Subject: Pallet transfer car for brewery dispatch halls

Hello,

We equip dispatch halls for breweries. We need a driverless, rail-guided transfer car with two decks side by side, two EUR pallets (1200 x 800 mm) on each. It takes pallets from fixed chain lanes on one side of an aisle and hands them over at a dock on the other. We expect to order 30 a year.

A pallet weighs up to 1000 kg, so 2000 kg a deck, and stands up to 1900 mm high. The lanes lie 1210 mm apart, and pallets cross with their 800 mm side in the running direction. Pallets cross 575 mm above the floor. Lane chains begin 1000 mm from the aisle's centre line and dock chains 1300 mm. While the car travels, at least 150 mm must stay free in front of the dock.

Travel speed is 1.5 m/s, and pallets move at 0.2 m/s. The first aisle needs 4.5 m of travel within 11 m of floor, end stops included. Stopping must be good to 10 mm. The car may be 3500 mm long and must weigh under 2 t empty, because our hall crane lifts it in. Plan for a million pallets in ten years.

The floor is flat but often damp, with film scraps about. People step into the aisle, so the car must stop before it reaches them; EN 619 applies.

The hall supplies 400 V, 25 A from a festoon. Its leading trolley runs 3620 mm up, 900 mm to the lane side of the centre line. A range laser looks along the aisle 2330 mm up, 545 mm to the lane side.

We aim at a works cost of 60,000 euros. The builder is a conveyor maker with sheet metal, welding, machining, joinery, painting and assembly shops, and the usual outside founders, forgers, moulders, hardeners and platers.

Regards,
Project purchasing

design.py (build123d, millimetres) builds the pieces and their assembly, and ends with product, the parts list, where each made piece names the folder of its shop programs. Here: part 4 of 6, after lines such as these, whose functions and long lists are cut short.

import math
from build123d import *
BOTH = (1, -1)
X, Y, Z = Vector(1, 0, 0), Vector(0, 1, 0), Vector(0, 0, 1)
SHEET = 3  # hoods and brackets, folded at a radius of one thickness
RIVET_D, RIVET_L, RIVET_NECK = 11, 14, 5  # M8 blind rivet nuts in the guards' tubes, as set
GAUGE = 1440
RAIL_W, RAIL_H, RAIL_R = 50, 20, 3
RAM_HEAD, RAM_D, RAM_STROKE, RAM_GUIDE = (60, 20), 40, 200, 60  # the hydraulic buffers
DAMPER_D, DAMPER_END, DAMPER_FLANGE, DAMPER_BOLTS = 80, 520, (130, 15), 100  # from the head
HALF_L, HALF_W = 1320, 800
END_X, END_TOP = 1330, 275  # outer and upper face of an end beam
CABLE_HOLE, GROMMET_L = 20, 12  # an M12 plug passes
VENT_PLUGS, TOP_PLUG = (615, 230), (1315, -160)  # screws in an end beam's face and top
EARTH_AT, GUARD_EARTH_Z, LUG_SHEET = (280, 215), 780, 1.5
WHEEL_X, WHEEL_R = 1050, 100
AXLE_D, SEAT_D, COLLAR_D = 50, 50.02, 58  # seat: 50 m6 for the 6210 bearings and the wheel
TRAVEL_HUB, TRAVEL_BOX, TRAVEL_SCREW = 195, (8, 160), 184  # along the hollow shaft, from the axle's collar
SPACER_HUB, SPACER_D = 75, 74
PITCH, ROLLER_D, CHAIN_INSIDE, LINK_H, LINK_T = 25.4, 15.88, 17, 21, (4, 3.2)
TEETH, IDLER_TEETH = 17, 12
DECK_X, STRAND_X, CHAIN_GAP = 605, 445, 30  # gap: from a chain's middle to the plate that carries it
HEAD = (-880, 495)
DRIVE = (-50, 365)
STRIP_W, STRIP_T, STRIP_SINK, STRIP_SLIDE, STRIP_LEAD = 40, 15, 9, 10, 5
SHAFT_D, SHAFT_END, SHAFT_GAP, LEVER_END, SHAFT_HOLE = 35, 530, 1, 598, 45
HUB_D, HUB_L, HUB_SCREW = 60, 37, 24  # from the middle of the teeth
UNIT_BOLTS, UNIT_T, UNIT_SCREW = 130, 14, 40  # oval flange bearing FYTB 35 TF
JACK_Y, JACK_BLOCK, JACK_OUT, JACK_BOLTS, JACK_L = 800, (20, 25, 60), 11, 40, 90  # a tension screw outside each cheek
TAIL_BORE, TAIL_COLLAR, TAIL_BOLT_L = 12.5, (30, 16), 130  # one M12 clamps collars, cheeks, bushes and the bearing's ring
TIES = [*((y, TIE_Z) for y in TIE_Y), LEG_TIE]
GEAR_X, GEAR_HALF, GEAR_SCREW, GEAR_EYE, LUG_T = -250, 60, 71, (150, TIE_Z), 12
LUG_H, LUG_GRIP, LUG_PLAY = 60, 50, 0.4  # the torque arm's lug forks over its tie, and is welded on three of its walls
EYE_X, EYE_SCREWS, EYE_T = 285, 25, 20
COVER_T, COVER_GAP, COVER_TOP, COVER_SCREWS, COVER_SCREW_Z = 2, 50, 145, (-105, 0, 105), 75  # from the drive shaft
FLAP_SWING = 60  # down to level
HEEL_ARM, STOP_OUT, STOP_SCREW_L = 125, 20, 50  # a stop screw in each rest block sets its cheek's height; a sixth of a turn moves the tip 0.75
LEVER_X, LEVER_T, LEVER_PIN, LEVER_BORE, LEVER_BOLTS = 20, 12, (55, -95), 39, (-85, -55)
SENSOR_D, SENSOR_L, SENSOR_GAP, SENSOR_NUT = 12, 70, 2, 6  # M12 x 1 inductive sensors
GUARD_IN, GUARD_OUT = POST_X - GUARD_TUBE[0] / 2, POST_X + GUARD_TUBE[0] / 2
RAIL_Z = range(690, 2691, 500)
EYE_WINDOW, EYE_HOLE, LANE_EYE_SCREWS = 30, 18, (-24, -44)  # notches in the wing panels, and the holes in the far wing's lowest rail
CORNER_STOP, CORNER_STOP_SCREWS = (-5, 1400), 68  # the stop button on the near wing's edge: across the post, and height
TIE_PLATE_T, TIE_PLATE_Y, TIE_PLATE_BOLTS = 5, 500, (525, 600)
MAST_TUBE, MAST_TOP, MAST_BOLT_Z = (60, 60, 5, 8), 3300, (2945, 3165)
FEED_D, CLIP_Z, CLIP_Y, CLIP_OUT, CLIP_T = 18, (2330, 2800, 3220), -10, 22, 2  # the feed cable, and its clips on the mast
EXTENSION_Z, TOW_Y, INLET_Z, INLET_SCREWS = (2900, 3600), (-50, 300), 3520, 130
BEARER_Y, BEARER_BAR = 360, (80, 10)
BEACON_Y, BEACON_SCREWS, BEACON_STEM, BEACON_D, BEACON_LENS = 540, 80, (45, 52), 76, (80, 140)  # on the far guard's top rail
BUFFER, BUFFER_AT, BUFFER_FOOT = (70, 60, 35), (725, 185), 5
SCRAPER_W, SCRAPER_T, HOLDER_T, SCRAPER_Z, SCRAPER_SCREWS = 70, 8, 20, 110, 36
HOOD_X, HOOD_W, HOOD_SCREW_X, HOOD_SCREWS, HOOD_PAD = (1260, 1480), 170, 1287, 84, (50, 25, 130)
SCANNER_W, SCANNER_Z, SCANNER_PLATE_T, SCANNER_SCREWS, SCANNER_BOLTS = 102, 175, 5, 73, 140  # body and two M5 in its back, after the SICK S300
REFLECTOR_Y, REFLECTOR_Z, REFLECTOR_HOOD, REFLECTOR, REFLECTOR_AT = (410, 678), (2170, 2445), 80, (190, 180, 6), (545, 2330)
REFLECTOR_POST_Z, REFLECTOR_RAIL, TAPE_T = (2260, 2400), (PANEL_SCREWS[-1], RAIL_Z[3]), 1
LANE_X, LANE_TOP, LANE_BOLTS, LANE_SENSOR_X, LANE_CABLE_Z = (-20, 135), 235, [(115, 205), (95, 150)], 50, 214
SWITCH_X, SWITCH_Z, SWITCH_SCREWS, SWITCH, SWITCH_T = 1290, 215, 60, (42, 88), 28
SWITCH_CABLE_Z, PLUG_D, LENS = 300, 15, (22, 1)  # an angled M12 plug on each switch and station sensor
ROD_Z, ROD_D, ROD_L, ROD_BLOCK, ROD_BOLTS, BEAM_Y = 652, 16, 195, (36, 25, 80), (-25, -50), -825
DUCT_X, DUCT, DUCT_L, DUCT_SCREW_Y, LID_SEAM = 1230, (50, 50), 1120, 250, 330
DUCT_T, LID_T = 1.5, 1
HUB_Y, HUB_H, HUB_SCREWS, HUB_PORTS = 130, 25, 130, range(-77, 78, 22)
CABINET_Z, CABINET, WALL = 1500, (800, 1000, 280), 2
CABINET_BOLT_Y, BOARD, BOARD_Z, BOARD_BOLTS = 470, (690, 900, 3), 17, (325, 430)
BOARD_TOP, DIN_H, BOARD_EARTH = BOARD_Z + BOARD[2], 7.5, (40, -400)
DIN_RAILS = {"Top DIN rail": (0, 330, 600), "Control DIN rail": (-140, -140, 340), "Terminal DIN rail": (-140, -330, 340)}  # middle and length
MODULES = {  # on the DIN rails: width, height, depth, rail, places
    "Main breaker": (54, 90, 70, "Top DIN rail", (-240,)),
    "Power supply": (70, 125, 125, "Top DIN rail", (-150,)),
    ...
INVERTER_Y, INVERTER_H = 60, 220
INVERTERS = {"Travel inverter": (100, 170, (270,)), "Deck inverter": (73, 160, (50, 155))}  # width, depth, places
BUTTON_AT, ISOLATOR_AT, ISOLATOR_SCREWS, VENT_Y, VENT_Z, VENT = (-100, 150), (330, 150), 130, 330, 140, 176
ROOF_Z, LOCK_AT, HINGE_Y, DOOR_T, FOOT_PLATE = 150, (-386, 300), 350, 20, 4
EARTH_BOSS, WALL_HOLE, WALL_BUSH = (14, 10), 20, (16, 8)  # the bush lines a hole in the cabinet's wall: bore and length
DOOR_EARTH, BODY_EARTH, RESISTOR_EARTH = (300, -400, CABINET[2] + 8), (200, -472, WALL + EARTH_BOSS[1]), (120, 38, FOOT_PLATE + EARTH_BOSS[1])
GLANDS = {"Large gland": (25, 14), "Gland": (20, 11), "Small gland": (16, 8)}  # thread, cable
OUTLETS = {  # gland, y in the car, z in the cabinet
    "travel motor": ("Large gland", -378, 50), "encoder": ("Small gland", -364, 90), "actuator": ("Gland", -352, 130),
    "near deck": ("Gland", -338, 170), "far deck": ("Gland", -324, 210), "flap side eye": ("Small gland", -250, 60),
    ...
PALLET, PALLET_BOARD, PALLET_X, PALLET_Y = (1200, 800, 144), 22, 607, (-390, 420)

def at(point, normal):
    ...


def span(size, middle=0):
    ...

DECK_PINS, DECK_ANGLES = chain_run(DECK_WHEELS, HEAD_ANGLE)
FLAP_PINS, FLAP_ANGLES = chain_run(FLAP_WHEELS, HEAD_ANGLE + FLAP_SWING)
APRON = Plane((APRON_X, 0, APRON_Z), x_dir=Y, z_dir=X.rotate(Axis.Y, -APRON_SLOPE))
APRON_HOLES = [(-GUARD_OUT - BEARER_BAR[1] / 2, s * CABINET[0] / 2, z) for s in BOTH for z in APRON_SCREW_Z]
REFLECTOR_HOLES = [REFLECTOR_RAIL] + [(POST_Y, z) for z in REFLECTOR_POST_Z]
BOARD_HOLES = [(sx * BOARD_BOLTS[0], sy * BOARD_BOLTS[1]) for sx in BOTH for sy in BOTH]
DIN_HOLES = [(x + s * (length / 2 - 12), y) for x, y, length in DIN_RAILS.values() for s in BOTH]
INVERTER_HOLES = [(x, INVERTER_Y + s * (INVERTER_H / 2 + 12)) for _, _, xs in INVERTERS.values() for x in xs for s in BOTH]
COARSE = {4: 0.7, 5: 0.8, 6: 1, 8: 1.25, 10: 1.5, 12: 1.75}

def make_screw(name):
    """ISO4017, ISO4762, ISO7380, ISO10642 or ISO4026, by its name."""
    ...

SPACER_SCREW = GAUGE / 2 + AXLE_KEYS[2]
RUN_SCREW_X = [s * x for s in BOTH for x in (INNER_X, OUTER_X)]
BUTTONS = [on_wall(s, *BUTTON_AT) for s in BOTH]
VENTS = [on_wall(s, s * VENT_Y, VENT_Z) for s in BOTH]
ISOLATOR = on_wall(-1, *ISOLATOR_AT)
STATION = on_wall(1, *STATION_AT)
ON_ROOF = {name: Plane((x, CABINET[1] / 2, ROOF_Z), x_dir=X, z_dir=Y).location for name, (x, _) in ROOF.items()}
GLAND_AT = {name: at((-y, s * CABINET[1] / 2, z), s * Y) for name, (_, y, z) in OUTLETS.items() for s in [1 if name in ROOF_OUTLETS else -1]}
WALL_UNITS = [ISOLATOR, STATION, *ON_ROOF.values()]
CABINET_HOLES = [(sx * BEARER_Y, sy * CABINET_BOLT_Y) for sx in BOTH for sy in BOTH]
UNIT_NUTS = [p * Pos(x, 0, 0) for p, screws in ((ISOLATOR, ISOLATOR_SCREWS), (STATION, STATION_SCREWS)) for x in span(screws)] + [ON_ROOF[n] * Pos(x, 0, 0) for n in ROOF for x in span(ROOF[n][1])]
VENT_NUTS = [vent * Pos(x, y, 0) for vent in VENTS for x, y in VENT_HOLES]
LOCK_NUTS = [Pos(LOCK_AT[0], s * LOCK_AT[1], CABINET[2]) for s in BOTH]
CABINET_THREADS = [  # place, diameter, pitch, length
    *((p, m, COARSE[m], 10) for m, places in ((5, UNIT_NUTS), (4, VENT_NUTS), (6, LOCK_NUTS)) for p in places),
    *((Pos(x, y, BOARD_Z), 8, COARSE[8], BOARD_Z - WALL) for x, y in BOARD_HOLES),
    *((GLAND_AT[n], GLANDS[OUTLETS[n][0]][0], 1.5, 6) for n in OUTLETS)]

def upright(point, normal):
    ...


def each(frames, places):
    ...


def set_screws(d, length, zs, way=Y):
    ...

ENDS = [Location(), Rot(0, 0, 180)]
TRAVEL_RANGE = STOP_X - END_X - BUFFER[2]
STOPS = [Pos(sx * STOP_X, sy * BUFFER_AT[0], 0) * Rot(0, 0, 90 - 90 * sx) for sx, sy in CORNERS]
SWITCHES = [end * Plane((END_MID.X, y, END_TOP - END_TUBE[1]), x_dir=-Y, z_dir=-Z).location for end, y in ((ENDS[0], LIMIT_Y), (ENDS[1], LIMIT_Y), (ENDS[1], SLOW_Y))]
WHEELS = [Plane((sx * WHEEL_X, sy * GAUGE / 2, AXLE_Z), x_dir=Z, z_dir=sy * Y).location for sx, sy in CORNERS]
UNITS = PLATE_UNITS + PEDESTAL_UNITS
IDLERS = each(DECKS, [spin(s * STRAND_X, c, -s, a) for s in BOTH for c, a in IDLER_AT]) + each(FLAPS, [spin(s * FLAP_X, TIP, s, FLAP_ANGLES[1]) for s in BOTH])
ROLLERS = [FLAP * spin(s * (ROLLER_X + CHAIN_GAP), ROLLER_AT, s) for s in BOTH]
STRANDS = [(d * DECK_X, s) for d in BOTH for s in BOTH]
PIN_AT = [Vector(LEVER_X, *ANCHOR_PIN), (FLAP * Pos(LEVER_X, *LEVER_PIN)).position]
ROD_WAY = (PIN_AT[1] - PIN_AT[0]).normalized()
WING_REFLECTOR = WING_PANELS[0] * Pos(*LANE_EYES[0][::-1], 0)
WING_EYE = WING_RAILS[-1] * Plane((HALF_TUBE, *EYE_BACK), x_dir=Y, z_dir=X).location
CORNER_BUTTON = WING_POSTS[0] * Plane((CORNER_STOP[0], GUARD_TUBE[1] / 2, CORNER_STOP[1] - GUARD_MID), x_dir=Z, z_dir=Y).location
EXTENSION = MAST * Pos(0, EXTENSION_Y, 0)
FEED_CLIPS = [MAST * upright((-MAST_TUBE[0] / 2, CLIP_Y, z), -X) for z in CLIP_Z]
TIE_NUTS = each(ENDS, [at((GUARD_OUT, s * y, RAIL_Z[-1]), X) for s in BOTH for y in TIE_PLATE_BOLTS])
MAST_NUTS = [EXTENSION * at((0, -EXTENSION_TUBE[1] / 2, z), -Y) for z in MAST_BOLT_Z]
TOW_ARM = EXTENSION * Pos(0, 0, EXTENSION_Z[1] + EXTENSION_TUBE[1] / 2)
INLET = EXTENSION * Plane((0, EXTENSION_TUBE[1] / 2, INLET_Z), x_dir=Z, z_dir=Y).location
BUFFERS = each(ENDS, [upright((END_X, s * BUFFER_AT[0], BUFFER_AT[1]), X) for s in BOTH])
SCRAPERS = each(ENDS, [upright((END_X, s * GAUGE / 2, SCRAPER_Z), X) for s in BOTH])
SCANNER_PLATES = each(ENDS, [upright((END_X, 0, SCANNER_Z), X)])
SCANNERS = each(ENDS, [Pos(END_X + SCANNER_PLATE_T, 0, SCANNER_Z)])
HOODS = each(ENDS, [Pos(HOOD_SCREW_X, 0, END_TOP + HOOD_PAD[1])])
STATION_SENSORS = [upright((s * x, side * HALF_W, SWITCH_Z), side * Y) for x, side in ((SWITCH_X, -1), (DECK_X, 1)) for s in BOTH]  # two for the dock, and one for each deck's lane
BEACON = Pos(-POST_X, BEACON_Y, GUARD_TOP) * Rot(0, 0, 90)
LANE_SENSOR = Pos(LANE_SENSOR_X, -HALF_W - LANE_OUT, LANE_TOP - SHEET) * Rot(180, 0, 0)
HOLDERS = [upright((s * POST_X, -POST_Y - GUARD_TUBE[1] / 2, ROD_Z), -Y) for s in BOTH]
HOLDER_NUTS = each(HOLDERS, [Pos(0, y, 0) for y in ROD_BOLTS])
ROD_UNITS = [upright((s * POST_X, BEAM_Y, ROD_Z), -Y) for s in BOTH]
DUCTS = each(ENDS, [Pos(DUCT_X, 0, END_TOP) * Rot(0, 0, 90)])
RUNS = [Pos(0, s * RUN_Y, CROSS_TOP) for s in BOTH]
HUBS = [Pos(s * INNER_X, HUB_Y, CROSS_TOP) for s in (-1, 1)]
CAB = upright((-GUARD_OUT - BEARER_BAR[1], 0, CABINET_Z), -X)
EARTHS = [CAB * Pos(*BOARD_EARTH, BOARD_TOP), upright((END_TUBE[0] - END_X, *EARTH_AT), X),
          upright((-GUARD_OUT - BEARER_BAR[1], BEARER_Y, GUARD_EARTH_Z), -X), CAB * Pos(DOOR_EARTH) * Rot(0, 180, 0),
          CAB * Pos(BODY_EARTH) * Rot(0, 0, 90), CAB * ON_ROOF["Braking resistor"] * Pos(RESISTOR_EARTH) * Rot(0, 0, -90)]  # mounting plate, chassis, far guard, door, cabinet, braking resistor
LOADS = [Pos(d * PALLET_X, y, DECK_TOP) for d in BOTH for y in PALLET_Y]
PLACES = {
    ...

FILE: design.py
    "Tie plate bolt, thread lock": each(TIE_NUTS, [Pos(0, 0, TIE_PLATE_T)]),
    "Rivet nut": TIE_NUTS + HOLDER_NUTS + MAST_NUTS,
    "Mast extension": [EXTENSION],
    "Tow arm": [TOW_ARM],
    "Arm plug": [TOW_ARM * upright((0, y, 0), s * Y) for y, s in zip(TOW_Y, (-1, 1))],
    "Mast bolt, thread lock": each(MAST_NUTS, [Pos(0, 0, MAST_TUBE[2])]),
    "Supply inlet": [INLET],
    "Inlet screw": [INLET * Pos(x, 0, FOOT_PLATE) for x in span(INLET_SCREWS)],
    "Feed clip": FEED_CLIPS,
    "Clip screw, thread lock": each(FEED_CLIPS, [Pos(0, 0, CLIP_T)]),
    "Cabinet bearer": [ENDS[1] * Pos(GUARD_OUT, s * BEARER_Y, 0) for s in BOTH],
    "Cable cover": [APRON.location],
    "Cable cover screw, thread lock": [at((x, y + math.copysign(COVER_T, y), z), (0, y, 0)) for x, y, z in APRON_HOLES],
    "Beacon": [BEACON],
    "Beacon screw": [BEACON * Pos(x, 0, FOOT_PLATE) for x in span(BEACON_SCREWS)],
    "Vent plug": each(ENDS, [at((END_X, s * VENT_PLUGS[0], VENT_PLUGS[1]), X) for s in BOTH]),
    "Top plug": each(ENDS, [Pos(*TOP_PLUG, END_TOP)]),
    "Buffer": BUFFERS,
    "Buffer screw, thread lock": each(BUFFERS, [Pos(0, 0, BUFFER_FOOT)]),
    "Rail scraper": SCRAPERS,
    "Scraper holder": each(SCRAPERS, [Pos(0, 0, SCRAPER_T)]),
    "Scraper screw": each(SCRAPERS, [Pos(x, 0, SCRAPER_T + HOLDER_T) for x in span(SCRAPER_SCREWS)]),
    "Scanner plate": SCANNER_PLATES,
    "Scanner plate screw, thread lock": each(SCANNER_PLATES, [Pos(x, 0, SCANNER_PLATE_T) for x in span(SCANNER_BOLTS)]),
    "Safety scanner": SCANNERS,
    "Scanner window": SCANNERS,
    "Scanner plug": SCANNERS,
    "Scanner screw": each(SCANNER_PLATES, [at((x, 0, 0), -Z) for x in span(SCANNER_SCREWS)]),
    "Scanner hood": HOODS,
    "Hood pad": each(HOODS, [Pos(0, 0, -HOOD_PAD[1])]),
    "Hood screw": each(HOODS, [Pos(0, y, SHEET) for y in span(HOOD_SCREWS)]),
    "Reflector bracket": [Pos(GUARD_OUT, 0, 0)],
    "Reflector screw, thread lock": [at((GUARD_OUT + SHEET, y, z), X) for y, z in REFLECTOR_HOLES],
    "Foam tape": [upright((GUARD_OUT + SHEET, *REFLECTOR_AT), X)],
    "Range reflector": [upright((GUARD_OUT + SHEET + TAPE_T, *REFLECTOR_AT), X)],
    "Lane sensor bracket": [Pos(0, -HALF_W, 0)],
    "Bracket bolt, thread lock": [at((x, -HALF_W - SHEET, z), -Y) for x, z in LANE_BOLTS],
    "Lane sensor": [LANE_SENSOR],
    "Lane sensor screw": [LANE_SENSOR * at((x, 0, -SHEET), -Z) for x in span(EYE_SCREWS)],
    "Limit switch": SWITCHES[:2],
    "Slow-down switch": SWITCHES[2:],
    "Dock sensor": STATION_SENSORS[:2],
    "Lane presence sensor": STATION_SENSORS[2:],
    "Switch screw": each(SWITCHES + STATION_SENSORS, [Pos(0, y, SWITCH_T) for y in span(SWITCH_SCREWS)]),
    "Rod holder": HOLDERS,
    "Holder screw": each(HOLDER_NUTS, [Pos(0, 0, ROD_BLOCK[1])]),
    "Sensor rod": HOLDERS,
    "Rod set screw": each(HOLDERS, set_screws(ROD_D, 10, [ROD_BLOCK[1] / 2])) + each(ROD_UNITS, set_screws(ROD_D, 10, [0], -Y)),
    "Overhang reflector": ROD_UNITS[:1],
    "Overhang photo-eye": ROD_UNITS[1:],
    "Lane side reflector": [WING_REFLECTOR],
    "Lane side photo-eye": [WING_EYE],
    "Wing eye screw": [WING_EYE * Pos(x, 0, FOOT_PLATE) for x in LANE_EYE_SCREWS],
    "Corner stop button": [CORNER_BUTTON],
    "Corner stop screw": [CORNER_BUTTON * Pos(x, 0, FOOT_PLATE) for x in span(CORNER_STOP_SCREWS)],
    "Cross duct": DUCTS,
    "Cross duct lid": DUCTS,
    "Short duct lid": DUCTS,
    "Long duct": [RUNS[0] * Rot(0, 0, 180), RUNS[1]],
    "Long duct lid": RUNS,
    "Duct screw, thread lock": each(DUCTS, [Pos(s * DUCT_SCREW_Y, 0, DUCT_T) for s in BOTH]) + each(RUNS, [Pos(x, 0, DUCT_T) for x in RUN_SCREW_X]),
    "Grommet": each(STATION_SENSORS, [Pos(0, SWITCH_CABLE_Z - SWITCH_Z, 0)]),
    "Sensor hub": HUBS,
    "Hub screw": each(HUBS, [Pos(0, y, HUB_H - 8) for y in span(HUB_SCREWS)]),
    "Cabinet": [CAB],
    "Cabinet bolt, thread lock": [CAB * Pos(x, y, WALL) for x, y in CABINET_HOLES],
    "Cabinet door": [CAB],
    "Door lock screw": [CAB * p * Pos(0, 0, DOOR_T) for p in LOCK_NUTS],
    "Mounting plate": [CAB * Pos(0, 0, BOARD_Z)],
    "Mounting plate bolt, thread lock": [CAB * Pos(x, y, BOARD_TOP) for x, y in BOARD_HOLES],
    **{name: [CAB * Pos(x, y, BOARD_TOP)] for name, (x, y, _) in DIN_RAILS.items()},
    "DIN rail screw, thread lock": [CAB * Pos(x, y, BOARD_TOP + 1) for x, y in DIN_HOLES],
    **{name: [CAB * Pos(x, DIN_RAILS[m[3]][1], BOARD_TOP) for x in m[4]] for name, m in MODULES.items()},
    **{name: [CAB * Pos(x, INVERTER_Y, BOARD_TOP) for x in m[2]] for name, m in INVERTERS.items()},
    "Inverter screw": [CAB * Pos(x, y, BOARD_TOP + SHEET) for x, y in INVERTER_HOLES],
    "Earth lug": EARTHS,
    "Earth stud": each(EARTHS, [Pos(0, 0, LUG_SHEET)]),
    "Wall bush": each([CAB], WALL_UNITS),
    "Isolator": [CAB * ISOLATOR],
    "Control station": [CAB * STATION],
    **{name: [CAB * place] for name, place in ON_ROOF.items()},
    "Unit screw": [CAB * p * Pos(0, 0, FOOT_PLATE) for p in UNIT_NUTS],
    "Outlet filter": [CAB * VENTS[0]],
    "Filter fan": [CAB * VENTS[1]],
    "Vent screw": [CAB * p * Pos(0, 0, FOOT_PLATE) for p in VENT_NUTS],
    "Emergency stop button": each([CAB], BUTTONS),
    "Button nut": [CAB * p * at((0, 0, -WALL), -Z) for p in BUTTONS],
    **{name: [CAB * GLAND_AT[n] for n in OUTLETS if OUTLETS[n][0] == name] for name in GLANDS},
    "Pallet": LOADS,
    "Tray stack": each(LOADS, [Pos(0, 0, PALLET[2])]),
}

SCREWS = {
    f"ISO4017 M12x{TAIL_BOLT_L}": ["Tail bolt"],
    f"ISO4017 M12x{STOP_SCREW_L}": ["Stop screw"],
    "ISO4017 M12x45": ["Guide bolt, thread lock"],
    "ISO4017 M12x40": ["Bearing bolt"],
    "ISO4017 M12x35": ["Strand bolt", "End stop bolt"],
    "ISO4017 M12x30": ["Wheel box bolt, thread lock", "Travel arm bolt, thread lock"],
    "ISO4017 M12x25": ["Torque arm bolt, thread lock", "Stud bolt, thread lock"],
    f"ISO4017 M10x{JACK_L}": ["Tension screw"],
    "ISO4017 M10x45": ["Tie bar bolt, thread lock"],
    "ISO4017 M10x25": ["Lever bolt, thread lock", "Foot bolt, thread lock", "Lug bolt, thread lock"],
    "ISO4017 M8x80": ["Nip guard bolt"],
    "ISO4017 M8x30": ["Take-up bolt, thread lock"],
    "ISO4017 M8x20": ["Rest block bolt, thread lock", "Tie plate bolt, thread lock", "Mast bolt, thread lock"],
    "ISO4017 M8x16": ["Tie bolt, thread lock"],
    "ISO4017 M8x12": ["Bracket bolt, thread lock", "Cabinet bolt, thread lock", "Mounting plate bolt, thread lock"],
    "ISO4017 M6x12": ["Sensor bracket bolt, thread lock"],
    "ISO4017 M6x10": ["Earth stud"],
    "ISO4762 M8x40": ["Holder screw"],
    "ISO4762 M8x16": ["Housing bolt, thread lock"],
    "ISO4762 M6x30": ["Door lock screw"],
    "ISO4762 M5x35": ["Switch screw"],
    "ISO4762 M5x25": ["Hub screw"],
    "ISO4762 M5x12": ["Unit screw", "Station screw", "Corner stop screw"],
    "ISO4762 M4x25": ["Photo-eye screw"],
    "ISO4762 M4x12": ["Vent screw", "Lane sensor screw", "Wing eye screw"],
    "ISO7380 M10x16": ["Buffer screw, thread lock"],
    "ISO7380 M8x60": ["Cover screw"],
    "ISO7380 M8x40": ["Hood screw"],
    "ISO7380 M8x16": ["Scanner plate screw, thread lock"],
    "ISO7380 M8x10": ["Vent plug"],
    "ISO7380 M5x10": ["Reflector screw, thread lock", "Inlet screw", "Beacon screw", "Cable cover screw, thread lock"],
    "ISO7380 M5x8": ["Duct screw, thread lock", "DIN rail screw, thread lock", "Clip screw, thread lock", "Inverter screw", "Top plug"],
    "ISO10642 M8x40": ["Scraper screw"],
    "ISO10642 M5x30": ["Magnet screw"],
    "ISO10642 M5x25": ["Panel screw", "Wing screw"],
    "ISO10642 M5x12": ["Scanner screw"],
    "ISO4026 M8x12": ["Axle set screw, thread lock", "Coupling set screw, thread lock", "Sprocket set screw, thread lock", "Gearbox set screw, thread lock"],
    "ISO4026 M8x8": ["Bearing set screw"],
    "ISO4026 M6x10": ["Rod set screw"],
}
SCREW_SIZE = {name: size for size, names in SCREWS.items() for name in names}


def copies(name, piece=None):
    """The piece at each of its places; a screw is known by its name."""
    piece = piece or make_screw(SCREW_SIZE[name])
    return [place * piece for place in PLACES[name]]


# What the pieces are

def named(*names):
    return [f"{name}-{k + 1}" for name in names for k in range(len(PLACES[name]))]


def some(numbers, *names):
    return [f"{name}-{k}" for name in names for k in numbers]


def share(part, parts, *names):
    """The copies that belong to one of several like groups."""
    return [copy for name in names for size in [len(PLACES[name]) // parts] for copy in named(name)[part * size:(part + 1) * size]]


def frame(copy):
    name, number = copy.rsplit("-", 1)
    return Plane(PLACES[name][int(number) - 1])


def xyz(vector):
    return [round(v, 4) + 0 for v in Vector(vector)]


S235, S355, C45 = "mild steel S235", "structural steel S355", "steel C45"
YELLOW, ZINC, BLACK, BRIGHT, DARK_STEEL = "#eea60c paint", "zinc steel", "blackened steel", "steel", "#55585a steel"

MADE = {
    (S355, YELLOW): ["End beam", "Outer cross member", "Inner cross member", "Corner plate", "Head pedestal", "Actuator bearer",
                     "Actuator lug", "Jack pad", "Lifting lug", "Travel lug", "Travel lug foot", "Wheel box cheek", "Wheel box lid", "Flap lever"],
    (S355, "dark grey paint"): ["End stop", "Buffer plate", "Stop base"],
    (S355, ZINC): ["Flap cheek"],
    (S235, "dark grey paint"): ["Magnet plate"],
    (S235, YELLOW): ["Flap side beam", "Lane side beam", "Right strand", "Left strand", "Tail cheek", "Tail rib", "Drive cover", "Nip guard", "Cable cover", "Aisle post", "Aisle post foot",
                     "Guard post", "Reflector post", "Mast", "Mast collar", "Guard rail", "Middle rail", "Reflector rail", "Top rail", "Beacon rail", "Wing rail", "Eye rail", "Wing post", "Button post",
                     "Guard foot", "Gusset", "Cabinet bearer", "Overhead tie", "Tie plate", "Mast extension", "Tow arm", "Scanner hood", "Hood pad"],
    (S235, ZINC): ["Deck tie", "Tie flange", "Deck lug", "Take-up block", "Take-up collar", "Cover spacer", "Nip guard spacer", "Flap tube", "Flap bar", "Guide spacer", "Tie bar", "Roller lug",
                   "Lever lug", "Scraper holder", "Reflector bracket", "Lane sensor bracket", "Rod holder", "Sensor rod", "Mounting plate", "Flap sensor bracket", "Wheel shim"],
    (S235, BLACK): ["Rest block", "Chain guide", "Scanner plate"],
    (C45, DARK_STEEL): ["Rail", "Short rail"],
    (C45, BLACK): ["Bearing housing", "Sprocket"],
    (C45, ZINC): ["Coupling", "Idler stud", "Tail bush", "Actuator pin"],
    (C45, BRIGHT): ["Outer head shaft", "Inner head shaft", "Drive shaft"],
    ("alloy steel 42CrMo4", BRIGHT): ["Plain wheel", "Flanged wheel", "Drive axle"],
    ("HDPE", "black plastic"): ["Carry strip", "Return strip"],  # the grade is PE 1000 (UHMW)
    ("acetal (POM)", "black plastic"): ["Rail scraper"],
    ("plywood", "#332a2e paint"): ["Guard panel", "Wing panel", "Far wing panel"]}


def bought(what, finish, material, grams=None, threads=()):
    piece = {"bought": what, "finish": finish, "material": material}
    return piece | ({"grams": grams} if grams else {}) | ({"threads": list(threads)} if threads else {})


def tapped(m, mouth, normal, length, pitch=None, male=False):
    return {"male": male, "d": m, "pitch": pitch or COARSE[m], "from": xyz(mouth), "to": xyz(Vector(mouth) - normal * length)}


def set_screw_holes(m, outside, bore, zs, way=Y):
    return [tapped(m, way * outside / 2 + Z * z, way, (outside - bore) / 2) for z in zs]


GREY, CABINET_GREY, DARK, GALVANISED = "#6f7a80 paint", "#d5d7d2 paint", "black plastic", "galvanised steel DX51D"
TRAVEL_UNIT = "helical-bevel geared motor 2.2 kW 400 V 10:1, hollow shaft 50, with rubber-bushed torque arm, 20 N m brake, thermal switch and safety encoder"
DECK_UNIT = "helical-bevel geared motor 1.5 kW 400 V 50:1, hollow shaft 35, with rubber-bushed torque arm and 14 N m brake"
ACTUATOR_UNIT = "linear actuator 24 V 2500 N push and pull, stroke 125, with potentiometer and a holding brake for 18 kN"  # its driver stops it by the current as the flaps seat on their stop screws
DAMPER_UNIT = f"hydraulic crane buffer, stroke {RAM_STROKE}, 4 kJ, 25 kN, with gas return"
SWITCH_UNIT = "bistable magnetic limit switch 24 V, two channels, with M12 plug"  # a magnet sets it on the way out, and it stays set until the car passes back
STATION_UNIT = "safety retro-reflective photo-eye sensor 24 V, PL d, range 2 m, with M12 plug"  # it answers only to a polarising reflector
WHEEL_UNIT, FLANGE_UNIT = "ball bearing 6210-2RS 50 x 90 x 20, clearance C3", "oval flange bearing unit FYTB 35 TF"
IDLER_UNIT, ROLLER_UNIT = "idler sprocket 16B-1, 12 teeth, with sealed double-row ball bearing 4204-2RS, bore 20, 12.5 kN static", "track roller bearing 20 x 47 x 18, sealed"
SCANNER_UNIT, CABINET_UNIT = "safety laser scanner 24 V, 270 degrees, 3 m, eight switched fields, PL d", "steel enclosure 800 x 1000 x 300 with door"
MODULE_UNITS = {
    "Main breaker": ("circuit breaker 400 V 3-pole 25 A", 380), "Power supply": ("power supply 400 V to 24 V 20 A, with fused input", 1200),
    "Contactor": ("safety contactor 400 V 25 A, coil 24 V", 420), "Motor breaker": ("motor circuit breaker 400 V", 350),
    "Brake breaker": ("circuit breaker 400 V 2-pole 4 A", 250),
    "Logic controller": ("programmable logic controller 24 V", 500), "Safety controller": ("safety controller 24 V, PL e, with speed monitor", 420),
    "Brake relay block": ("brake rectifier and relay block 400 V, for four brakes", 200), "Actuator driver": ("DC motor driver 24 V 8 A, with current limit and safe-off input", 160),
    "Terminal strip": ("terminal strip 500 V with earth terminals and a fuse terminal for each 24 V branch", 650)}
BOUGHT = {
    **{name: {"bought": size, "finish": BLACK if "ISO4026" in size else ZINC} for name, size in SCREW_SIZE.items()},
    **{name: {"bought": "ISO7040 M12", "finish": ZINC} for name in ("Strand nut", "Bearing nut", "Tail nut")},
    "Tension nut": {"bought": "ISO4032 M10", "finish": ZINC}, "Stop screw nut": {"bought": "ISO4032 M12", "finish": ZINC},
    "Take-up washer": {"bought": "ISO7089 M12", "finish": ZINC}, "Lug washer": {"bought": "ISO7089 M10", "finish": ZINC}, "Pin clip": {"bought": "DIN6799 10"},
    "Wheel box dowel": {"bought": "ISO2338 8x30"}, "Bearing dowel": {"bought": "ISO2338 10x22"}, "Sensor nut": {"bought": "ISO4035 M12x1", "finish": ZINC},
    "Rivet nut": bought("blind rivet nut M8, knurled, flush head", ZINC, "cold-heading steel C10C", None, [tapped(8, (0, 0, -RIVET_NECK), Z, RIVET_L - RIVET_NECK)]),
    "Strip screw": bought("shoulder screw M5, shoulder 6 x 6", BLACK, "bolt steel 23MnB4", None, [tapped(5, (0, 0, STRIP_SINK - STRIP_T), Z, 9, male=True)]),
    "Axle key": bought("parallel key DIN 6885 A 14 x 9 x 63", BRIGHT, C45),
    "Head key": bought("parallel key DIN 6885 A 10 x 8 x 40", BRIGHT, C45),
    "Drive key": bought("parallel key DIN 6885 A 10 x 8 x 40", BRIGHT, C45),
    "Gearbox key": bought("parallel key DIN 6885 A 10 x 8 x 90", BRIGHT, C45),
    "Axle circlip": bought("circlip DIN 471 50 x 2", BLACK, "spring steel") | {"flexible": True},
    "Stud circlip": bought("circlip DIN 471 20 x 1.2", BLACK, "spring steel"),
    "Wheel bearing outer ring": bought(WHEEL_UNIT, BRIGHT, "bearing steel 100Cr6", 320),
    "Wheel bearing inner ring": bought(WHEEL_UNIT, BRIGHT, "bearing steel 100Cr6", 140),
    "Travel motor": bought(TRAVEL_UNIT, GREY, "cast iron", 58000),
    "Travel motor output": bought(TRAVEL_UNIT, BRIGHT, C45, 3500, set_screw_holes(8, SPACER_D, AXLE_D, [TRAVEL_SCREW])),
    "Spacer shaft": bought("disc coupling with drop-out spacer, 500 N m, bores 50", BLACK, C45, 11000, set_screw_holes(8, SPACER_D, AXLE_D, span(2 * SPACER_SCREW))),
    "Deck motor": bought(DECK_UNIT, GREY, "cast iron", 34000),
    "Deck motor output": bought(DECK_UNIT, BRIGHT, C45, 2000, set_screw_holes(8, HUB_D, SHAFT_D, [GEAR_SCREW])),
    "Flange bearing": bought(FLANGE_UNIT, "#6b6f72 paint", "cast iron", 850),
    "Flange bearing insert": bought(FLANGE_UNIT, BRIGHT, "bearing steel 100Cr6", 250, set_screw_holes(8, 47, SHAFT_D, [UNIT_SCREW], X)),
    "Idler sprocket": bought(IDLER_UNIT, BLACK, C45, 760),
    "Idler bearing ring": bought(IDLER_UNIT, BRIGHT, "bearing steel 100Cr6", 55),
    "Dock roller": bought(ROLLER_UNIT, BRIGHT, "bearing steel 100Cr6", 120),
    "Dock roller ring": bought(ROLLER_UNIT, BRIGHT, "bearing steel 100Cr6", 45),
    "Deck chain": bought(f"roller chain ISO 606 16B-1, straight plates, {len(DECK_PINS)} links", "#7c7f82 steel", C45, 12000),
    "Flap chain": bought(f"roller chain ISO 606 16B-1, straight plates, {len(FLAP_PINS)} links", "#7c7f82 steel", C45, 3000),
    "Lever bush": bought("self-lubricating wrapped bush ISO 3547 35 x 39 x 12", "bronze", "phosphor bronze"),
    "Flap actuator": bought(ACTUATOR_UNIT, "#2b2d30 paint", "aluminium A380", 4200),
    "Flap actuator rod": bought(ACTUATOR_UNIT, "stainless steel", "stainless steel 304", 900),
    "Buffer": bought("cellular buffer 70 x 60 x 35 on a steel foot plate", "black rubber", "rubber"),
    "Stop buffer": bought(DAMPER_UNIT, "#2b2d30 paint", S355, 9500),
    "Stop buffer ram": bought(DAMPER_UNIT, "chrome", C45, 2900),
    "Tube plug": bought("ribbed tube plug 50 x 40", "#eea60c plastic", "LDPE", 12),
    "Arm plug": bought("ribbed tube plug 45 x 45", "#eea60c plastic", "LDPE", 14),
    "Post plug": bought("ribbed tube plug 60 x 60", "#eea60c plastic", "LDPE", 22),
    "Foam tape": bought("double-sided foam tape 1 mm", DARK, "foam"),
    "Safety scanner": bought(SCANNER_UNIT, "#f2d90e paint", "aluminium A380", 850, [tapped(5, (0, y, 0), -X, 10) for y in span(SCANNER_SCREWS)]),
    "Scanner window": bought(SCANNER_UNIT, DARK, "PC", 150),
    "Scanner plug": bought(SCANNER_UNIT, DARK, "PA6-GF30", 200),
    "Load photo-eye": bought("diffuse photo-eye sensor 24 V", DARK, "ABS", 60),
    "Lane sensor": bought("lane alignment photo sensor 24 V", "#8b8d8c plastic", "ABS", 130, [tapped(4, (x, 0, 0), -Z, 30) for x in span(EYE_SCREWS)]),
    **{name: bought(SWITCH_UNIT, "#9a9c9b paint", "zinc", 250) for name in ("Limit switch", "Slow-down switch")},
    **{name: bought(STATION_UNIT, "#9a9c9b paint", "zinc", 250) for name in ("Dock sensor", "Lane presence sensor")},
    "Flap sensor": bought("fail-safe inductive sensor 24 V, M12 x 1, 4 mm, PL d", "stainless steel", "stainless steel 304", 35, [tapped(SENSOR_D, (0, 0, 0), -Z, SENSOR_L - 15, 1, True)]),
    "Switch magnet": bought("magnet for the limit switch, acts at 25 mm", "#9a9c9b plastic", "PA6-GF30", 160),
    "Overhang photo-eye": bought("retro-reflective photo-eye sensor 24 V with rod clamp", "#7d807c paint", "aluminium A380", 220, set_screw_holes(6, 32, ROD_D, [0], -Y)),
    "Overhang reflector": bought("reflector 64 x 70 with rod clamp", "#c4c6c4 plastic", "aluminium A380", 110, set_screw_holes(6, 32, ROD_D, [0], -Y)),
    "Lane side photo-eye": bought("retro-reflective photo-eye sensor 24 V in a swivel mount", DARK, "ABS", 70),
    "Lane side reflector": bought("self-adhesive reflector 20 mm, for beams to 20 degrees off its axis", "#c4c6c4 plastic", "acrylic", 2),
    "Range reflector": bought("reflector plate 190 x 180 for the aisle's range laser", "#dfe3ea plastic", "acrylic", 240),
    "Sensor hub": bought("sensor distribution box 24 V, eight M12 ports with two signals each", DARK, "PA6-GF30", 280),
    "Cross duct": bought("steel cable trunking 50 x 50 with lid", ZINC, GALVANISED),
    "Cross duct lid": bought("steel cable trunking 50 x 50 with lid", ZINC, GALVANISED),
    "Short duct lid": bought("steel cable trunking 50 x 50 with lid", ZINC, GALVANISED),
    "Long duct": bought("steel cable trunking 80 x 40 with lid", ZINC, GALVANISED),
    "Long duct lid": bought("steel cable trunking 80 x 40 with lid", ZINC, GALVANISED),
    "Supply inlet": bought("appliance inlet IEC 60309 400 V 32 A 3P+N+E", "#b8281e plastic", "PA6", 420),
    "Cabinet": bought(CABINET_UNIT, CABINET_GREY, "steel DC01", None, [tapped(d, p.position, Plane(p).z_dir, length, pitch) for p, d, pitch, length in CABINET_THREADS] + [tapped(6, BODY_EARTH, Z, EARTH_BOSS[1])]),
    "Cabinet door": bought(CABINET_UNIT, CABINET_GREY, "steel DC01", None, [tapped(6, DOOR_EARTH, -Z, EARTH_BOSS[1])]),
    "Feed clip": bought(f"lined cable clip for {FEED_D} mm", ZINC, GALVANISED),
    "Grommet": bought(f"slit push-in cable grommet {CABLE_HOLE} x {GROMMET_L}", "black rubber", "rubber"),
    "Wall bush": bought(f"snap-in cable bush {WALL_HOLE} x {WALL_BUSH[0]}", "black rubber", "rubber"),
    **{name: bought(f"DIN rail EN 60715 35 x 7.5, {rail[2]} long", ZINC, GALVANISED) for name, rail in DIN_RAILS.items()},
    **{name: bought(what, "#c9cbc8 plastic", "PC-ABS V0", grams) for name, (what, grams) in MODULE_UNITS.items()},
    "Travel inverter": bought("frequency inverter 400 V 5.5 kW with heat sink and fan, safe torque off, brake chopper and encoder input", "#3a3d40 plastic", "PC-ABS V0", 2900),
    "Deck inverter": bought("frequency inverter 400 V 1.5 kW with heat sink and fan, and safe torque off", "#3a3d40 plastic", "PC-ABS V0", 1500),
    "Isolator": bought("enclosed isolator switch 400 V 32 A, lockable", "#c9cbc8 plastic", "PC", 450),
    "Control station": bought("control station 24 V with key switch for auto, hand and limit override, and pendant socket", "#c9cbc8 plastic", "PC", 380),
    "Aisle stop station": bought("emergency stop and reset station 24 V with fail-safe radio, PL e, and a socket for the hall's supply", "#c0281e plastic", "PC", 520),
    "Safety radio": bought("fail-safe radio receiver 24 V for two stop stations, PL e", "#c9cbc8 plastic", "PC", 320),
    "Corner stop button": bought("emergency stop button in a slim box, two contacts, with M12 plug", "#c0281e plastic", "PA6", 70),
    "Beacon": bought("LED beacon 24 V 3 W", "#f08010 plastic", "PC", 240),
    "Braking resistor": bought("braking resistor 75 ohm 400 W in a slotted touch guard, with thermal switch and earth terminal", ZINC, GALVANISED, 2600, [tapped(6, RESISTOR_EARTH, Z, EARTH_BOSS[1])]),
    "Data link": bought("infrared data transceiver 24 V", "#b8281e paint", "aluminium A380", 700),
    "Outlet filter": bought(f"outlet filter {VENT} x {VENT}", "#c9cbc8 plastic", "ABS V0", 300),
    "Filter fan": bought(f"filter fan 24 V 10 W, 105 m3/h, {VENT} x {VENT}", "#c9cbc8 plastic", "ABS V0", 950),
    "Emergency stop button": bought("emergency stop button 22 mm, two contacts, with its nut", "#c0281e plastic", "PA6", 60, [tapped(22, (0, 0, 0), Z, 16, 1.5, True)]),
    "Earth lug": bought("earth ring terminal M6 with toothed lock washer", "tin", "copper"),
    "Button nut": bought("lock nut M22 x 1.5", DARK, "PA6", None, [tapped(22, (0, 0, 6), Z, 6, 1.5)]),
    **{name: bought(f"cable gland M{m} x 1.5", "#8b8d8c plastic", "PA6", None, [tapped(m, (0, 0, 0), Z, 8, 1.5, True)]) for name, (m, _) in GLANDS.items()},
    "Pallet": bought("EUR pallet EN 13698-1", "pine", "pine") | {"prop": True},
    "Tray stack": bought("shrink-wrapped stack of can trays", "#dcd3d2 plastic", "LDPE") | {"prop": True}}
PIECES = {name: {"folder": name.lower().replace(" ", "_").replace("-", "_"), "material": material, "finish": finish}
          for (material, finish), names in MADE.items() for name in names} | BOUGHT


# What moves

SIDES = ("near", "far")
WHEEL_COPIES = ["Plain wheel-1", "Flanged wheel-1", "Plain wheel-2", "Flanged wheel-2"]
AXLE_COPIES = named("Drive axle")
AXLES = {"far wheels": (0, 1), "near wheels": (3, 2)}  # the wheel beside the gearbox first
HEAD_SHAFTS = [("Outer head shaft-1", "Inner head shaft-1"), ("Inner head shaft-2", "Outer head shaft-2")]  # the +X half, then the -X half


def wheel_set(k):
    return [WHEEL_COPIES[k], AXLE_COPIES[k], *some([k + 1, k + 5], "Axle key"), *some([k + 1], "Axle circlip"), *share(k, 4, "Wheel bearing inner ring")]


def head_shaft(d):
    return [*HEAD_SHAFTS[d], *share(d, 2, "Head key", "Coupling", "Coupling set screw, thread lock"), *share(d, 3, "Sprocket", "Sprocket set screw, thread lock"),
            *some([4 * d + 1, 4 * d + 3, 2 * d + 9, 2 * d + 10, 2 * d + 13, 2 * d + 14], "Flange bearing insert", "Bearing set screw")]


def drive_shaft(d):
    return [*share(d, 2, "Drive shaft", "Drive key", "Gearbox key", "Deck motor output", "Gearbox set screw, thread lock"),
            *share(d + 4, 6, "Sprocket", "Sprocket set screw, thread lock"), *some([4 * d + 2, 4 * d + 4], "Flange bearing insert", "Bearing set screw")]


STUD_PARTS = ("Idler stud", "Stud bolt, thread lock", "Stud circlip")
MOVING = {
    **{name: [*wheel_set(a), *wheel_set(b), f"Axle key-{e + 9}", *share(e, 2, "Travel motor output", "Spacer shaft", "Axle set screw, thread lock")] for e, (name, (a, b)) in enumerate(AXLES.items())},
    **{f"{side} drive shaft": drive_shaft(d) for d, side in enumerate(SIDES)},
    **{f"{side} head shaft": head_shaft(d) for d, side in enumerate(SIDES)},
    "flaps": [*named("Flap cheek", "Flap tube", "Flap bar", "Chain guide", "Guide spacer", "Guide bolt, thread lock", "Flap chain", "Tie bar", "Tie bar bolt, thread lock", "Roller lug", "Dock roller ring",
                     "Lever lug", "Flap lever", "Lever bush", "Lever bolt, thread lock"), *share(2, 4, "Flange bearing", "Bearing bolt", "Bearing nut", "Bearing dowel"), *some(range(9, 15), *STUD_PARTS),
              *named("Take-up washer"), *share(3, 4, "Idler bearing ring"), *some([2], "Actuator pin", "Pin clip")],
    **{f"idler {k + 1}": [copy] for k, copy in enumerate(named("Idler sprocket"))},
    **{f"dock roller {k + 1}": [copy] for k, copy in enumerate(named("Dock roller"))},
    "actuator": named("Flap actuator"),
    "actuator rod": named("Flap actuator rod"),
    **{f"ram {k + 1}": [copy] for k, copy in enumerate(named("Stop buffer ram"))},
    **{f"load {k + 1}": share(k, 4, "Pallet", "Tray stack") for k in range(4)}}
TRACK = named("Rail", "Short rail", "Stop base", "Buffer plate", "End stop", "Stop buffer", "End stop bolt", "Magnet plate", "Switch magnet", "Magnet screw",
              "Aisle post foot", "Aisle post", "Post plug", "Aisle stop station", "Station screw")
ELSEWHERE = set(TRACK).union(*MOVING.values())
BODIES = {"track": TRACK, "car": [copy for copy in named(*PLACES) if copy not in ELSEWHERE], **MOVING}

STROKE = (PIN_AT[1] - PIN_AT[0]).length - (Vector(LEVER_X, HEAD[0] + LEVER_PIN[0], HEAD[1] + LEVER_PIN[1]) - PIN_AT[0]).length
CHAIN_TURN = TEETH * PITCH  # how far a pallet moves in one turn of the drive shaft


def hinge(name, on, point, axis=X, **more):
    return {"name": name, "type": "hinge", "on": on, "moves": name, "at": xyz(point), "axis": xyz(axis), **more}


def slide(name, on, moves, point, axis, travel, **more):
    return {"name": name, "type": "slide", "on": on, "moves": moves, "at": xyz(point), "axis": xyz(axis), "range": travel, **more}


JOINTS = [
    slide("travel", "track", "car", (0, GAUGE / 2, RAIL_H), X, [-TRAVEL_RANGE, TRAVEL_RANGE], lifts_off=True),
    *(slide(f"ram {k + 1}", "track", f"ram {k + 1}", (stop * Pos(DAMPER_END / 2, 0, BUFFER_AT[1])).position, Plane(stop).x_dir, [0, RAM_STROKE],
            holds_by=some([k + 1], "Stop buffer", "Stop buffer ram")) for k, stop in enumerate(STOPS)),
    *(hinge(name, "car", WHEELS[max(pair)].position, Y) for name, pair in AXLES.items()),
    *(hinge(f"{side} {name} shaft", "car", (s * DECK_X, *centre)) for side, s in zip(SIDES, BOTH) for name, centre in (("drive", DRIVE), ("head", HEAD))),
    hinge("flaps", "car", (0, *HEAD), range=[0, FLAP_SWING]),
    *(hinge(f"idler {k + 1}", "car" if k < 12 else "flaps", place.position) for k, place in enumerate(IDLERS)),
    *(hinge(f"dock roller {k + 1}", "flaps", place.position) for k, place in enumerate(ROLLERS)),
    hinge("actuator", "car", PIN_AT[0]),
    slide("actuator rod", "actuator", "actuator rod", PIN_AT[1] - ROD_WAY * 200, ROD_WAY, [-round(STROKE + 1), 1]),  # the part of its stroke that the flaps use
    *(slide(f"load {k + 1}", f"load {k}", f"load {k + 1}", LOADS[k].position, Y, [0, PALLET[1]], loose=True) for k in (1, 3)),
    *(slide(f"load {k + 1}", "car", f"load {k + 1}", LOADS[k].position, Y, [-CHAIN_TURN, PALLET[1]], loose=True, after={"flaps": FLAP_SWING}) for k in (0, 2))]


def conveyed(turns):
    """Both decks and their loads, so many turns toward the flaps."""
    return {f"{side} drive shaft": 360 * turns for side in SIDES} | {f"load {k}": -CHAIN_TURN * turns for k in (1, 3)}


def chain(follows, drive, sprockets, belt, crossed=False):
    return {"follows": follows, "drive": drive, "between": sprockets, "belt": belt, **({"crossed": True} if crossed else {})}


COUPLES = [
    # The car's weight presses the wheels on the fixed rails, where they roll forward
    *({"follows": name, "drive": "travel", "friction": True, "between": [WHEEL_COPIES[k], f"Rail-{k % 2 + 1}"], "ratio": math.degrees(1 / WHEEL_R)} for name, pair in AXLES.items() for k in [max(pair)]),
    *(chain(f"{side} head shaft", f"{side} drive shaft", some([4 * d + 3, 2 * d + 9], "Sprocket"), f"Deck chain-{2 * d + 1}") for d, side in enumerate(SIDES)),
    *(chain(f"idler {3 * k + n}", f"{SIDES[k // 2]} drive shaft", [f"Idler sprocket-{3 * k + n}", f"Sprocket-{k + 9}"], f"Deck chain-{k + 1}", True) for k in range(4) for n in (1, 2)),
    *(chain(f"idler {3 * k + 3}", f"{SIDES[k // 2]} head shaft", [f"Idler sprocket-{3 * k + 3}", f"Sprocket-{k // 2 * 4 + k % 2 + 3}"], f"Deck chain-{k + 1}") for k in range(4)),
    *(chain(f"idler {k + 13}", f"{SIDES[k // 2]} head shaft", [f"Idler sprocket-{k + 13}", f"Sprocket-{k // 2 * 4 + k % 2 + 1}"], f"Flap chain-{k + 1}") for k in range(4))]


# What holds within a body. Welds are MAG fillets

def joined(how, firsts, seconds):
    return [[a, b, how] for a in firsts for b in seconds]


def paired(how, firsts, seconds):
    """Each of the seconds takes an equal share of the firsts."""
    return [[a, seconds[k * len(seconds) // len(firsts)], how] for k, a in enumerate(firsts)]


SIDE_BEAMS = named("Flap side beam", "Lane side beam")
POSTS = [("Guard post-1", "Reflector post-1"), ("Mast-1", "Guard post-2")]  # the near guard's, flap side first, then the far guard's, lane side first
GUARD_RAILS = [[*some([1, 2], "Guard rail"), "Middle rail-1", "Reflector rail-1", "Top rail-1"], [*some([3, 4], "Guard rail"), "Middle rail-2", "Guard rail-5", "Beacon rail-1"]]
WING_RAIL_COPIES, WING_POST_COPIES = named("Wing rail", "Eye rail"), named("Button post", "Wing post")
STRAND_COPIES = [f"{hand} strand-{d}" for d in (1, 2) for hand in ("Right", "Left")]
UNIT_PLATES = [*(copy for copy in STRAND_COPIES for _ in (HEAD, DRIVE)), *named("Flap cheek", "Head pedestal")]  # in the order of their bearings
FOOTED = [POSTS[0][1], POSTS[0][0], POSTS[1][1], POSTS[1][0]]
JOINS = [
    *([f"{a}-{k}", f"{b}-{k}", "weld"] for k in range(1, 5) for a, b in (("Buffer plate", "Stop base"), ("End stop", "Stop base"), ("End stop", "Buffer plate"))),
    *paired("weld", named("Aisle post"), named("Aisle post foot")),
    *paired("press", named("Post plug"), named("Aisle post")),
    *joined("weld", named("Head pedestal"), SIDE_BEAMS[:1]),
    *paired("weld", named("Head pedestal")[::3], named("Outer cross member")),
    *joined("weld", named("End beam", "Outer cross member", "Inner cross member"), SIDE_BEAMS),
    *paired("weld", named("Corner plate"), named("End beam")[::-1]),
    *paired("weld", named("Corner plate"), named("Outer cross member")[::-1]),
    *paired("weld", named("Corner plate"), SIDE_BEAMS * 2),
    *joined("weld", named("Actuator bearer"), named("Inner cross member", "Actuator lug")),
    *paired("weld", named("Jack pad"), named("End beam")),
    *paired("weld", named("Lifting lug"), named("Outer cross member")),
    *paired("weld", named("Travel lug"), named("Travel lug foot")),
    *paired("weld", named("Wheel box cheek"), named("Wheel box lid")),
    *paired("press", named("Wheel box dowel"), named("Wheel box lid")),
    *paired("press", WHEEL_COPIES, AXLE_COPIES),  # the fit centres a wheel; its key drives it, and the bearings shut it in
    *paired("press", named("Wheel bearing inner ring"), AXLE_COPIES),
    *paired("snap", named("Axle circlip"), AXLE_COPIES),
    *paired("weld", named("Tail rib"), STRAND_COPIES),
    *paired("weld", named("Tail cheek"), STRAND_COPIES),
    *paired("weld", named("Tail cheek"), named("Tail rib")),
    *paired("press", named("Bearing dowel"), UNIT_PLATES),
    *paired("weld", named("Tie flange"), named("Deck tie")),
    *paired("weld", named("Deck lug"), named("Deck tie")[1::len(TIES)]),
    *paired("snap", named("Stud circlip"), named("Idler stud")),
    *paired("weld", named("Flap cheek"), named("Flap tube")),
    *paired("weld", named("Flap cheek"), named("Flap bar")),
    *joined("weld", named("Roller lug", "Lever lug"), named("Tie bar")),
    ["Lever bush-1", "Flap lever-1", "press"],
    *paired("snap", named("Pin clip"), named("Actuator pin")),
    *(join for posts, rails in zip(POSTS, GUARD_RAILS) for join in joined("weld", posts, rails)),
    *paired("weld", named("Guard foot"), FOOTED),
    *paired("weld", named("Gusset"), FOOTED),
    *paired("weld", named("Gusset"), named("Guard foot")),
    *paired("weld", WING_RAIL_COPIES, ["Reflector post-1", "Mast-1"]),
    *paired("weld", WING_RAIL_COPIES, WING_POST_COPIES),
    *joined("weld", named("Cabinet bearer"), GUARD_RAILS[1][:4]),
    *paired("press", named("Tube plug"), ["Guard post-1", "Reflector post-1", "Guard post-2", *some([1, 1], "Button post", "Wing post")]),
    *paired("weld", named("Tie plate"), some([1, 2, 2, 1], "Overhead tie")),
    ["Mast collar-1", "Mast-1", "weld"],
    ["Tow arm-1", "Mast extension-1", "weld"],
    *paired("crimp", named("Rivet nut"), [*some([1, 1], "Top rail", "Beacon rail"), *named("Guard post", "Mast extension")]),
    *paired("press", named("Grommet"), SIDE_BEAMS),
    *joined("press", named("Wall bush"), named("Cabinet")),
    ["Lane side reflector-1", "Wing rail-1", "glue"],
    *joined("press", named("Arm plug"), named("Tow arm")),
    *joined("glue", named("Range reflector", "Reflector bracket"), named("Foam tape")),
    *(join for name, module in MODULES.items() for join in joined("snap", named(name), named(module[3])))]


# Order of assembly

def put(copies, way=Z, travel=100):
    return [{"put": list(copies), "from": xyz(way), "travel": travel}]


def singly(copies, way=Z, travel=100):
    return [step for copy in copies for step in put([copy], way, travel)]


def axially(copies, travel=None, axis=Z):
    """One step for each way that these copies point; a screw comes from its own length away."""
    ways = {}
    for copy in copies:
        ways.setdefault(tuple(xyz(frame(copy).from_local_coords(axis) - frame(copy).origin)), []).append(copy)
    far = travel or 5 + max(int(SCREW_SIZE[copy.rsplit("-", 1)[0]].split("x")[1]) for copy in copies)
    return [step for way, group in ways.items() for step in put(group, way, far)]


def keys(copies):
    return axially(copies, 10, X)


def wound(copies):
    """A chain is laid round its sprockets and closed with its connecting link."""
    return [{"put": [copy], "in_place": "wound"} for copy in copies]


def built(name, steps, way=Z, travel=100):
    """Built aside, then brought in as one."""
    return [{"group": name, "steps": steps}, *put([f"@{name}"], way, travel)]


def wheel_box_steps(k):
    inner, outer, out = 2 * k + 1, 2 * k + 2, frame(AXLE_COPIES[k]).z_dir
    rings = lambda n: some([n], "Wheel bearing outer ring", "Wheel bearing inner ring")
    axle = [*put([AXLE_COPIES[k]]), *put(rings(inner), out, 140), *keys(some([k + 1], "Axle key"))]
    return [*put(some([k + 1], "Wheel box lid")), *put(share(k, 4, "Wheel box cheek"), -Z, 20), *put([WHEEL_COPIES[k]], -Z, 220),
            *built(f"axle {k + 1}", axle, -out, 140), *put(rings(outer), out, 40), *put(some([k + 1], "Axle circlip"), out, 15),
            *put(some([inner], "Bearing housing"), -out, 360), *put(some([outer], "Bearing housing"), out, 40), *axially(share(k, 4, "Housing bolt, thread lock"))]


def axle_steps(e, name):
    (first, second), inward = AXLES[name], Y * BOTH[e]
    return [*wheel_box_steps(first), *keys([f"Axle key-{e + 9}"]), *put(share(e, 2, "Travel motor", "Travel motor output"), inward, 300), *keys([f"Axle key-{first + 5}"]),
            *put(share(e, 2, "Spacer shaft"), inward, 90), *built(f"wheel box {second + 1}", [*wheel_box_steps(second), *keys([f"Axle key-{second + 5}"])], inward, 90),
            *axially(share(e, 2, "Axle set screw, thread lock"))]


def stop_steps(k):
    return [*put(share(k, 4, "Stop base")), *singly(share(k, 4, "Buffer plate", "End stop"), Z, 20), *axially(share(k, 4, "Stop buffer", "Stop buffer ram"), 20), *axially(share(k, 4, "End stop bolt"))]


def idler_steps(numbers, wheels):
    """Studs, each with its sprocket or roller; wheels: the copies of each."""
    return [*axially(some(numbers, "Idler stud"), 20), *axially(some(numbers, "Stud bolt, thread lock")),
            *(step for copies in wheels for step in put(copies, frame(copies[0]).z_dir, 30)), *axially(some(numbers, "Stud circlip"), 10)]


def idlers(studs, numbers):
    return idler_steps(studs, [some([k], "Idler sprocket", "Idler bearing ring") for k in numbers])


def bearing_steps(numbers, way=1):
    return [step for k in numbers for step in put(some([k], "Flange bearing", "Flange bearing insert"), frame(f"Flange bearing-{k}").z_dir * way, 60 if way > 0 else 420)]


def of_bearings(numbers, name):
    return [copy for k in numbers for copy in share(k - 1, len(UNITS), name)]


def bearing_bolts(numbers):
    return axially(of_bearings(numbers, "Bearing bolt"))


def bearing_nuts(numbers):
    return [*axially(of_bearings(numbers, "Bearing nut"), 20), *axially(of_bearings(numbers, "Bearing dowel"), 30), *axially(some(numbers, "Bearing set screw"))]


def sprocket_steps(keyed_by, numbers):
    right, left = numbers
    return [*keys(keyed_by), *put(some([right], "Sprocket"), X, 300), *put(some([left], "Sprocket"), -X, 300), *axially(some(numbers, "Sprocket set screw, thread lock"))]


FLAP_UP = Z.rotate(Axis.X, -FLAP_SWING)


def head_steps(d):
    key, units = share(d, 2, "Head key"), [2 * d + 9, 2 * d + 10]
    right, left = share(d, 2, "Flap cheek")
    flap = [*put([left]), *put(share(d, 2, "Flap tube", "Flap bar"), X, 20), *put([right], X, 20), *axially(share(d, 2, "Guide spacer"), 20),
            *put(some([2 * d + 1], "Chain guide"), X, 20), *put(some([2 * d + 2], "Chain guide"), -X, 20), *axially(share(d, 2, "Guide bolt, thread lock")),
            *axially(share(d, 2, "Take-up washer"), 10), *idlers([2 * d + 9, 2 * d + 10], [2 * d + 13, 2 * d + 14])]
    coupled = [*put(HEAD_SHAFTS[d][1:]), *keys(key[3:4]), *put(share(d, 2, "Coupling"), X, 60), *built(f"{SIDES[d]} head half", [*put(HEAD_SHAFTS[d][:1]), *keys(key[:1])], X, 60),
               *axially(share(d, 2, "Coupling set screw, thread lock"))]
    return [*coupled, *bearing_steps([2 * d + 13, 2 * d + 14, *units], -1),
            *built(f"{SIDES[d]} flap", flap, -FLAP_UP, 120), *bearing_bolts(units), *bearing_nuts(units), *sprocket_steps(key[1::3], [4 * d + 1, 4 * d + 2]),
            *wound(share(d, 2, "Flap chain")), *sprocket_steps(key[2::3], [4 * d + 3, 4 * d + 4])]


def drive_steps(d):
    return [*put(share(d, 2, "Drive shaft")), *keys(share(d, 2, "Gearbox key")), *put(share(d, 2, "Deck motor", "Deck motor output"), -X, 380),
            *axially(share(d, 2, "Gearbox set screw, thread lock")), *sprocket_steps(share(d, 2, "Drive key"), [2 * d + 9, 2 * d + 10])]


def tail_steps(k):
    """The sprocket goes in between the cheeks with its bushes; each take-up block comes with its screw."""
    wheel = [*put(some([3 * k + 3], "Idler sprocket", "Idler bearing ring")), *axially(share(k, 4, "Tail bush"), 20, -Z)]
    jack = lambda n: [*put(some([n], "Take-up block")), *axially(some([n], "Tension nut"), 15), *axially(some([n], "Tension screw"))]
    return [*built(f"tail {k + 1}", wheel, Y, 170), *axially(share(k, 4, "Take-up collar"), 20), *axially(share(k, 4, "Tail bolt")), *axially(share(k, 4, "Tail nut"), 30),
            *(step for n in (2 * k + 1, 2 * k + 2) for step in built(f"take-up {n}", jack(n), frame(f"Take-up block-{n}").z_dir, 30)), *axially(share(k, 4, "Take-up bolt, thread lock"))]


def strand_steps(k):
    inward = -X * STRANDS[k][1]
    weldment = [*put([STRAND_COPIES[k]]), *put(share(k, 4, "Tail rib"), inward, 70), *put(share(k, 4, "Tail cheek"), inward, 20)]
    return [*built(f"strand {k + 1}", weldment), *put(share(k, 4, "Carry strip"), Z, 30), *put(share(k, 4, "Return strip"), inward, 80), *axially(share(k, 4, "Strip screw"), 25),
            *tail_steps(k), *idlers([2 * k + 1, 2 * k + 2], [3 * k + 1, 3 * k + 2]), *bearing_bolts([2 * k + 1, 2 * k + 2])]


def tie_steps(k):
    (deck, place), count = divmod(k, len(TIES)), len(PLACES["Deck tie"])
    left, right = share(k, count, "Tie flange")[::-1]
    lug = put(share(deck, 2, "Deck lug"), -Y, LUG_GRIP + 20) if place == 1 else []
    return [*put(share(k, count, "Deck tie")), *put([left], -X, 20), *put([right], X, 20), *lug]


def deck_steps(d):
    side, units = SIDES[d], range(4 * d + 1, 4 * d + 5)
    return [*strand_steps(2 * d + 1), *(step for k in range(d * len(TIES), (d + 1) * len(TIES)) for step in built(f"tie {k + 1}", tie_steps(k), X, 30)), *axially(share(2 * d + 1, 4, "Tie bolt, thread lock")),
            *built(f"{side} head", head_steps(d), X, 140), *built(f"{side} drive", drive_steps(d), X, 80), *built(f"{side} right strand", strand_steps(2 * d), X, 140),
            *axially(share(2 * d, 4, "Tie bolt, thread lock")), *bearing_steps(units), *bearing_nuts(units), *axially(some([d + 1], "Torque arm bolt, thread lock")), *wound(share(d, 2, "Deck chain")),
            *axially(share(d, 2, "Cover spacer"), 20), *put(share(d, 2, "Drive cover"), X * BOTH[d], 60), *axially(share(d, 2, "Cover screw")),
            *axially(share(d, 2, "Nip guard spacer"), 90), *put(share(d, 2, "Nip guard"), -Z, 260), *axially(share(d, 2, "Nip guard bolt")),
            *axially(share(d, 2, "Load photo-eye"), 20), *axially(share(d, 2, "Photo-eye screw"))]


def guard_steps(e):
    flap_side, lane_side = POSTS[e] if e == 0 else POSTS[e][::-1]
    wing_way = frame(WING_POST_COPIES[e]).y_dir
    return [*put([flap_side]), *put(GUARD_RAILS[e], Y, 20), *put([lane_side], Y, 20), *put(share(e, 2, "Guard foot"), -Z, 20), *put(share(e, 2, "Gusset"), -X * BOTH[e], 20),
            *put(WING_RAIL_COPIES[e * len(RAIL_Z):][:len(RAIL_Z)], wing_way, 20), *put([WING_POST_COPIES[e]], wing_way, 20), *(put(named("Cabinet bearer"), -X, 20) + put(named("Mast collar"), Z, 20) if e else [])]


CHASSIS_STEPS = [
    *put(SIDE_BEAMS[:1]), *put(named("End beam", "Outer cross member", "Inner cross member"), Y, 70), *put(SIDE_BEAMS[1:], Y, 70), *put(named("Corner plate"), -Z, 250),
    *put(named("Head pedestal"), Y, 70), *put(named("Actuator bearer"), Z, 130), *put(named("Actuator lug", "Lifting lug"), Z, 20), *put(named("Jack pad"), -Z, 20)]
TIE_BAR_STEPS = [
    *put(named("Tie bar")), *put(named("Roller lug"), -FLAP_UP, 20), *put(named("Lever lug"), FLAP_UP, 20),
    *idler_steps([13, 14], [some([k], "Dock roller", "Dock roller ring") for k in (1, 2)])]
BOARD_STEPS = [
    *put(named("Mounting plate")), *put(named(*DIN_RAILS), -X, 20), *axially(named("DIN rail screw, thread lock")), *put(named(*MODULES), -X, 20),
    *put(named(*INVERTERS), -X, 20), *axially(named("Inverter screw"))]
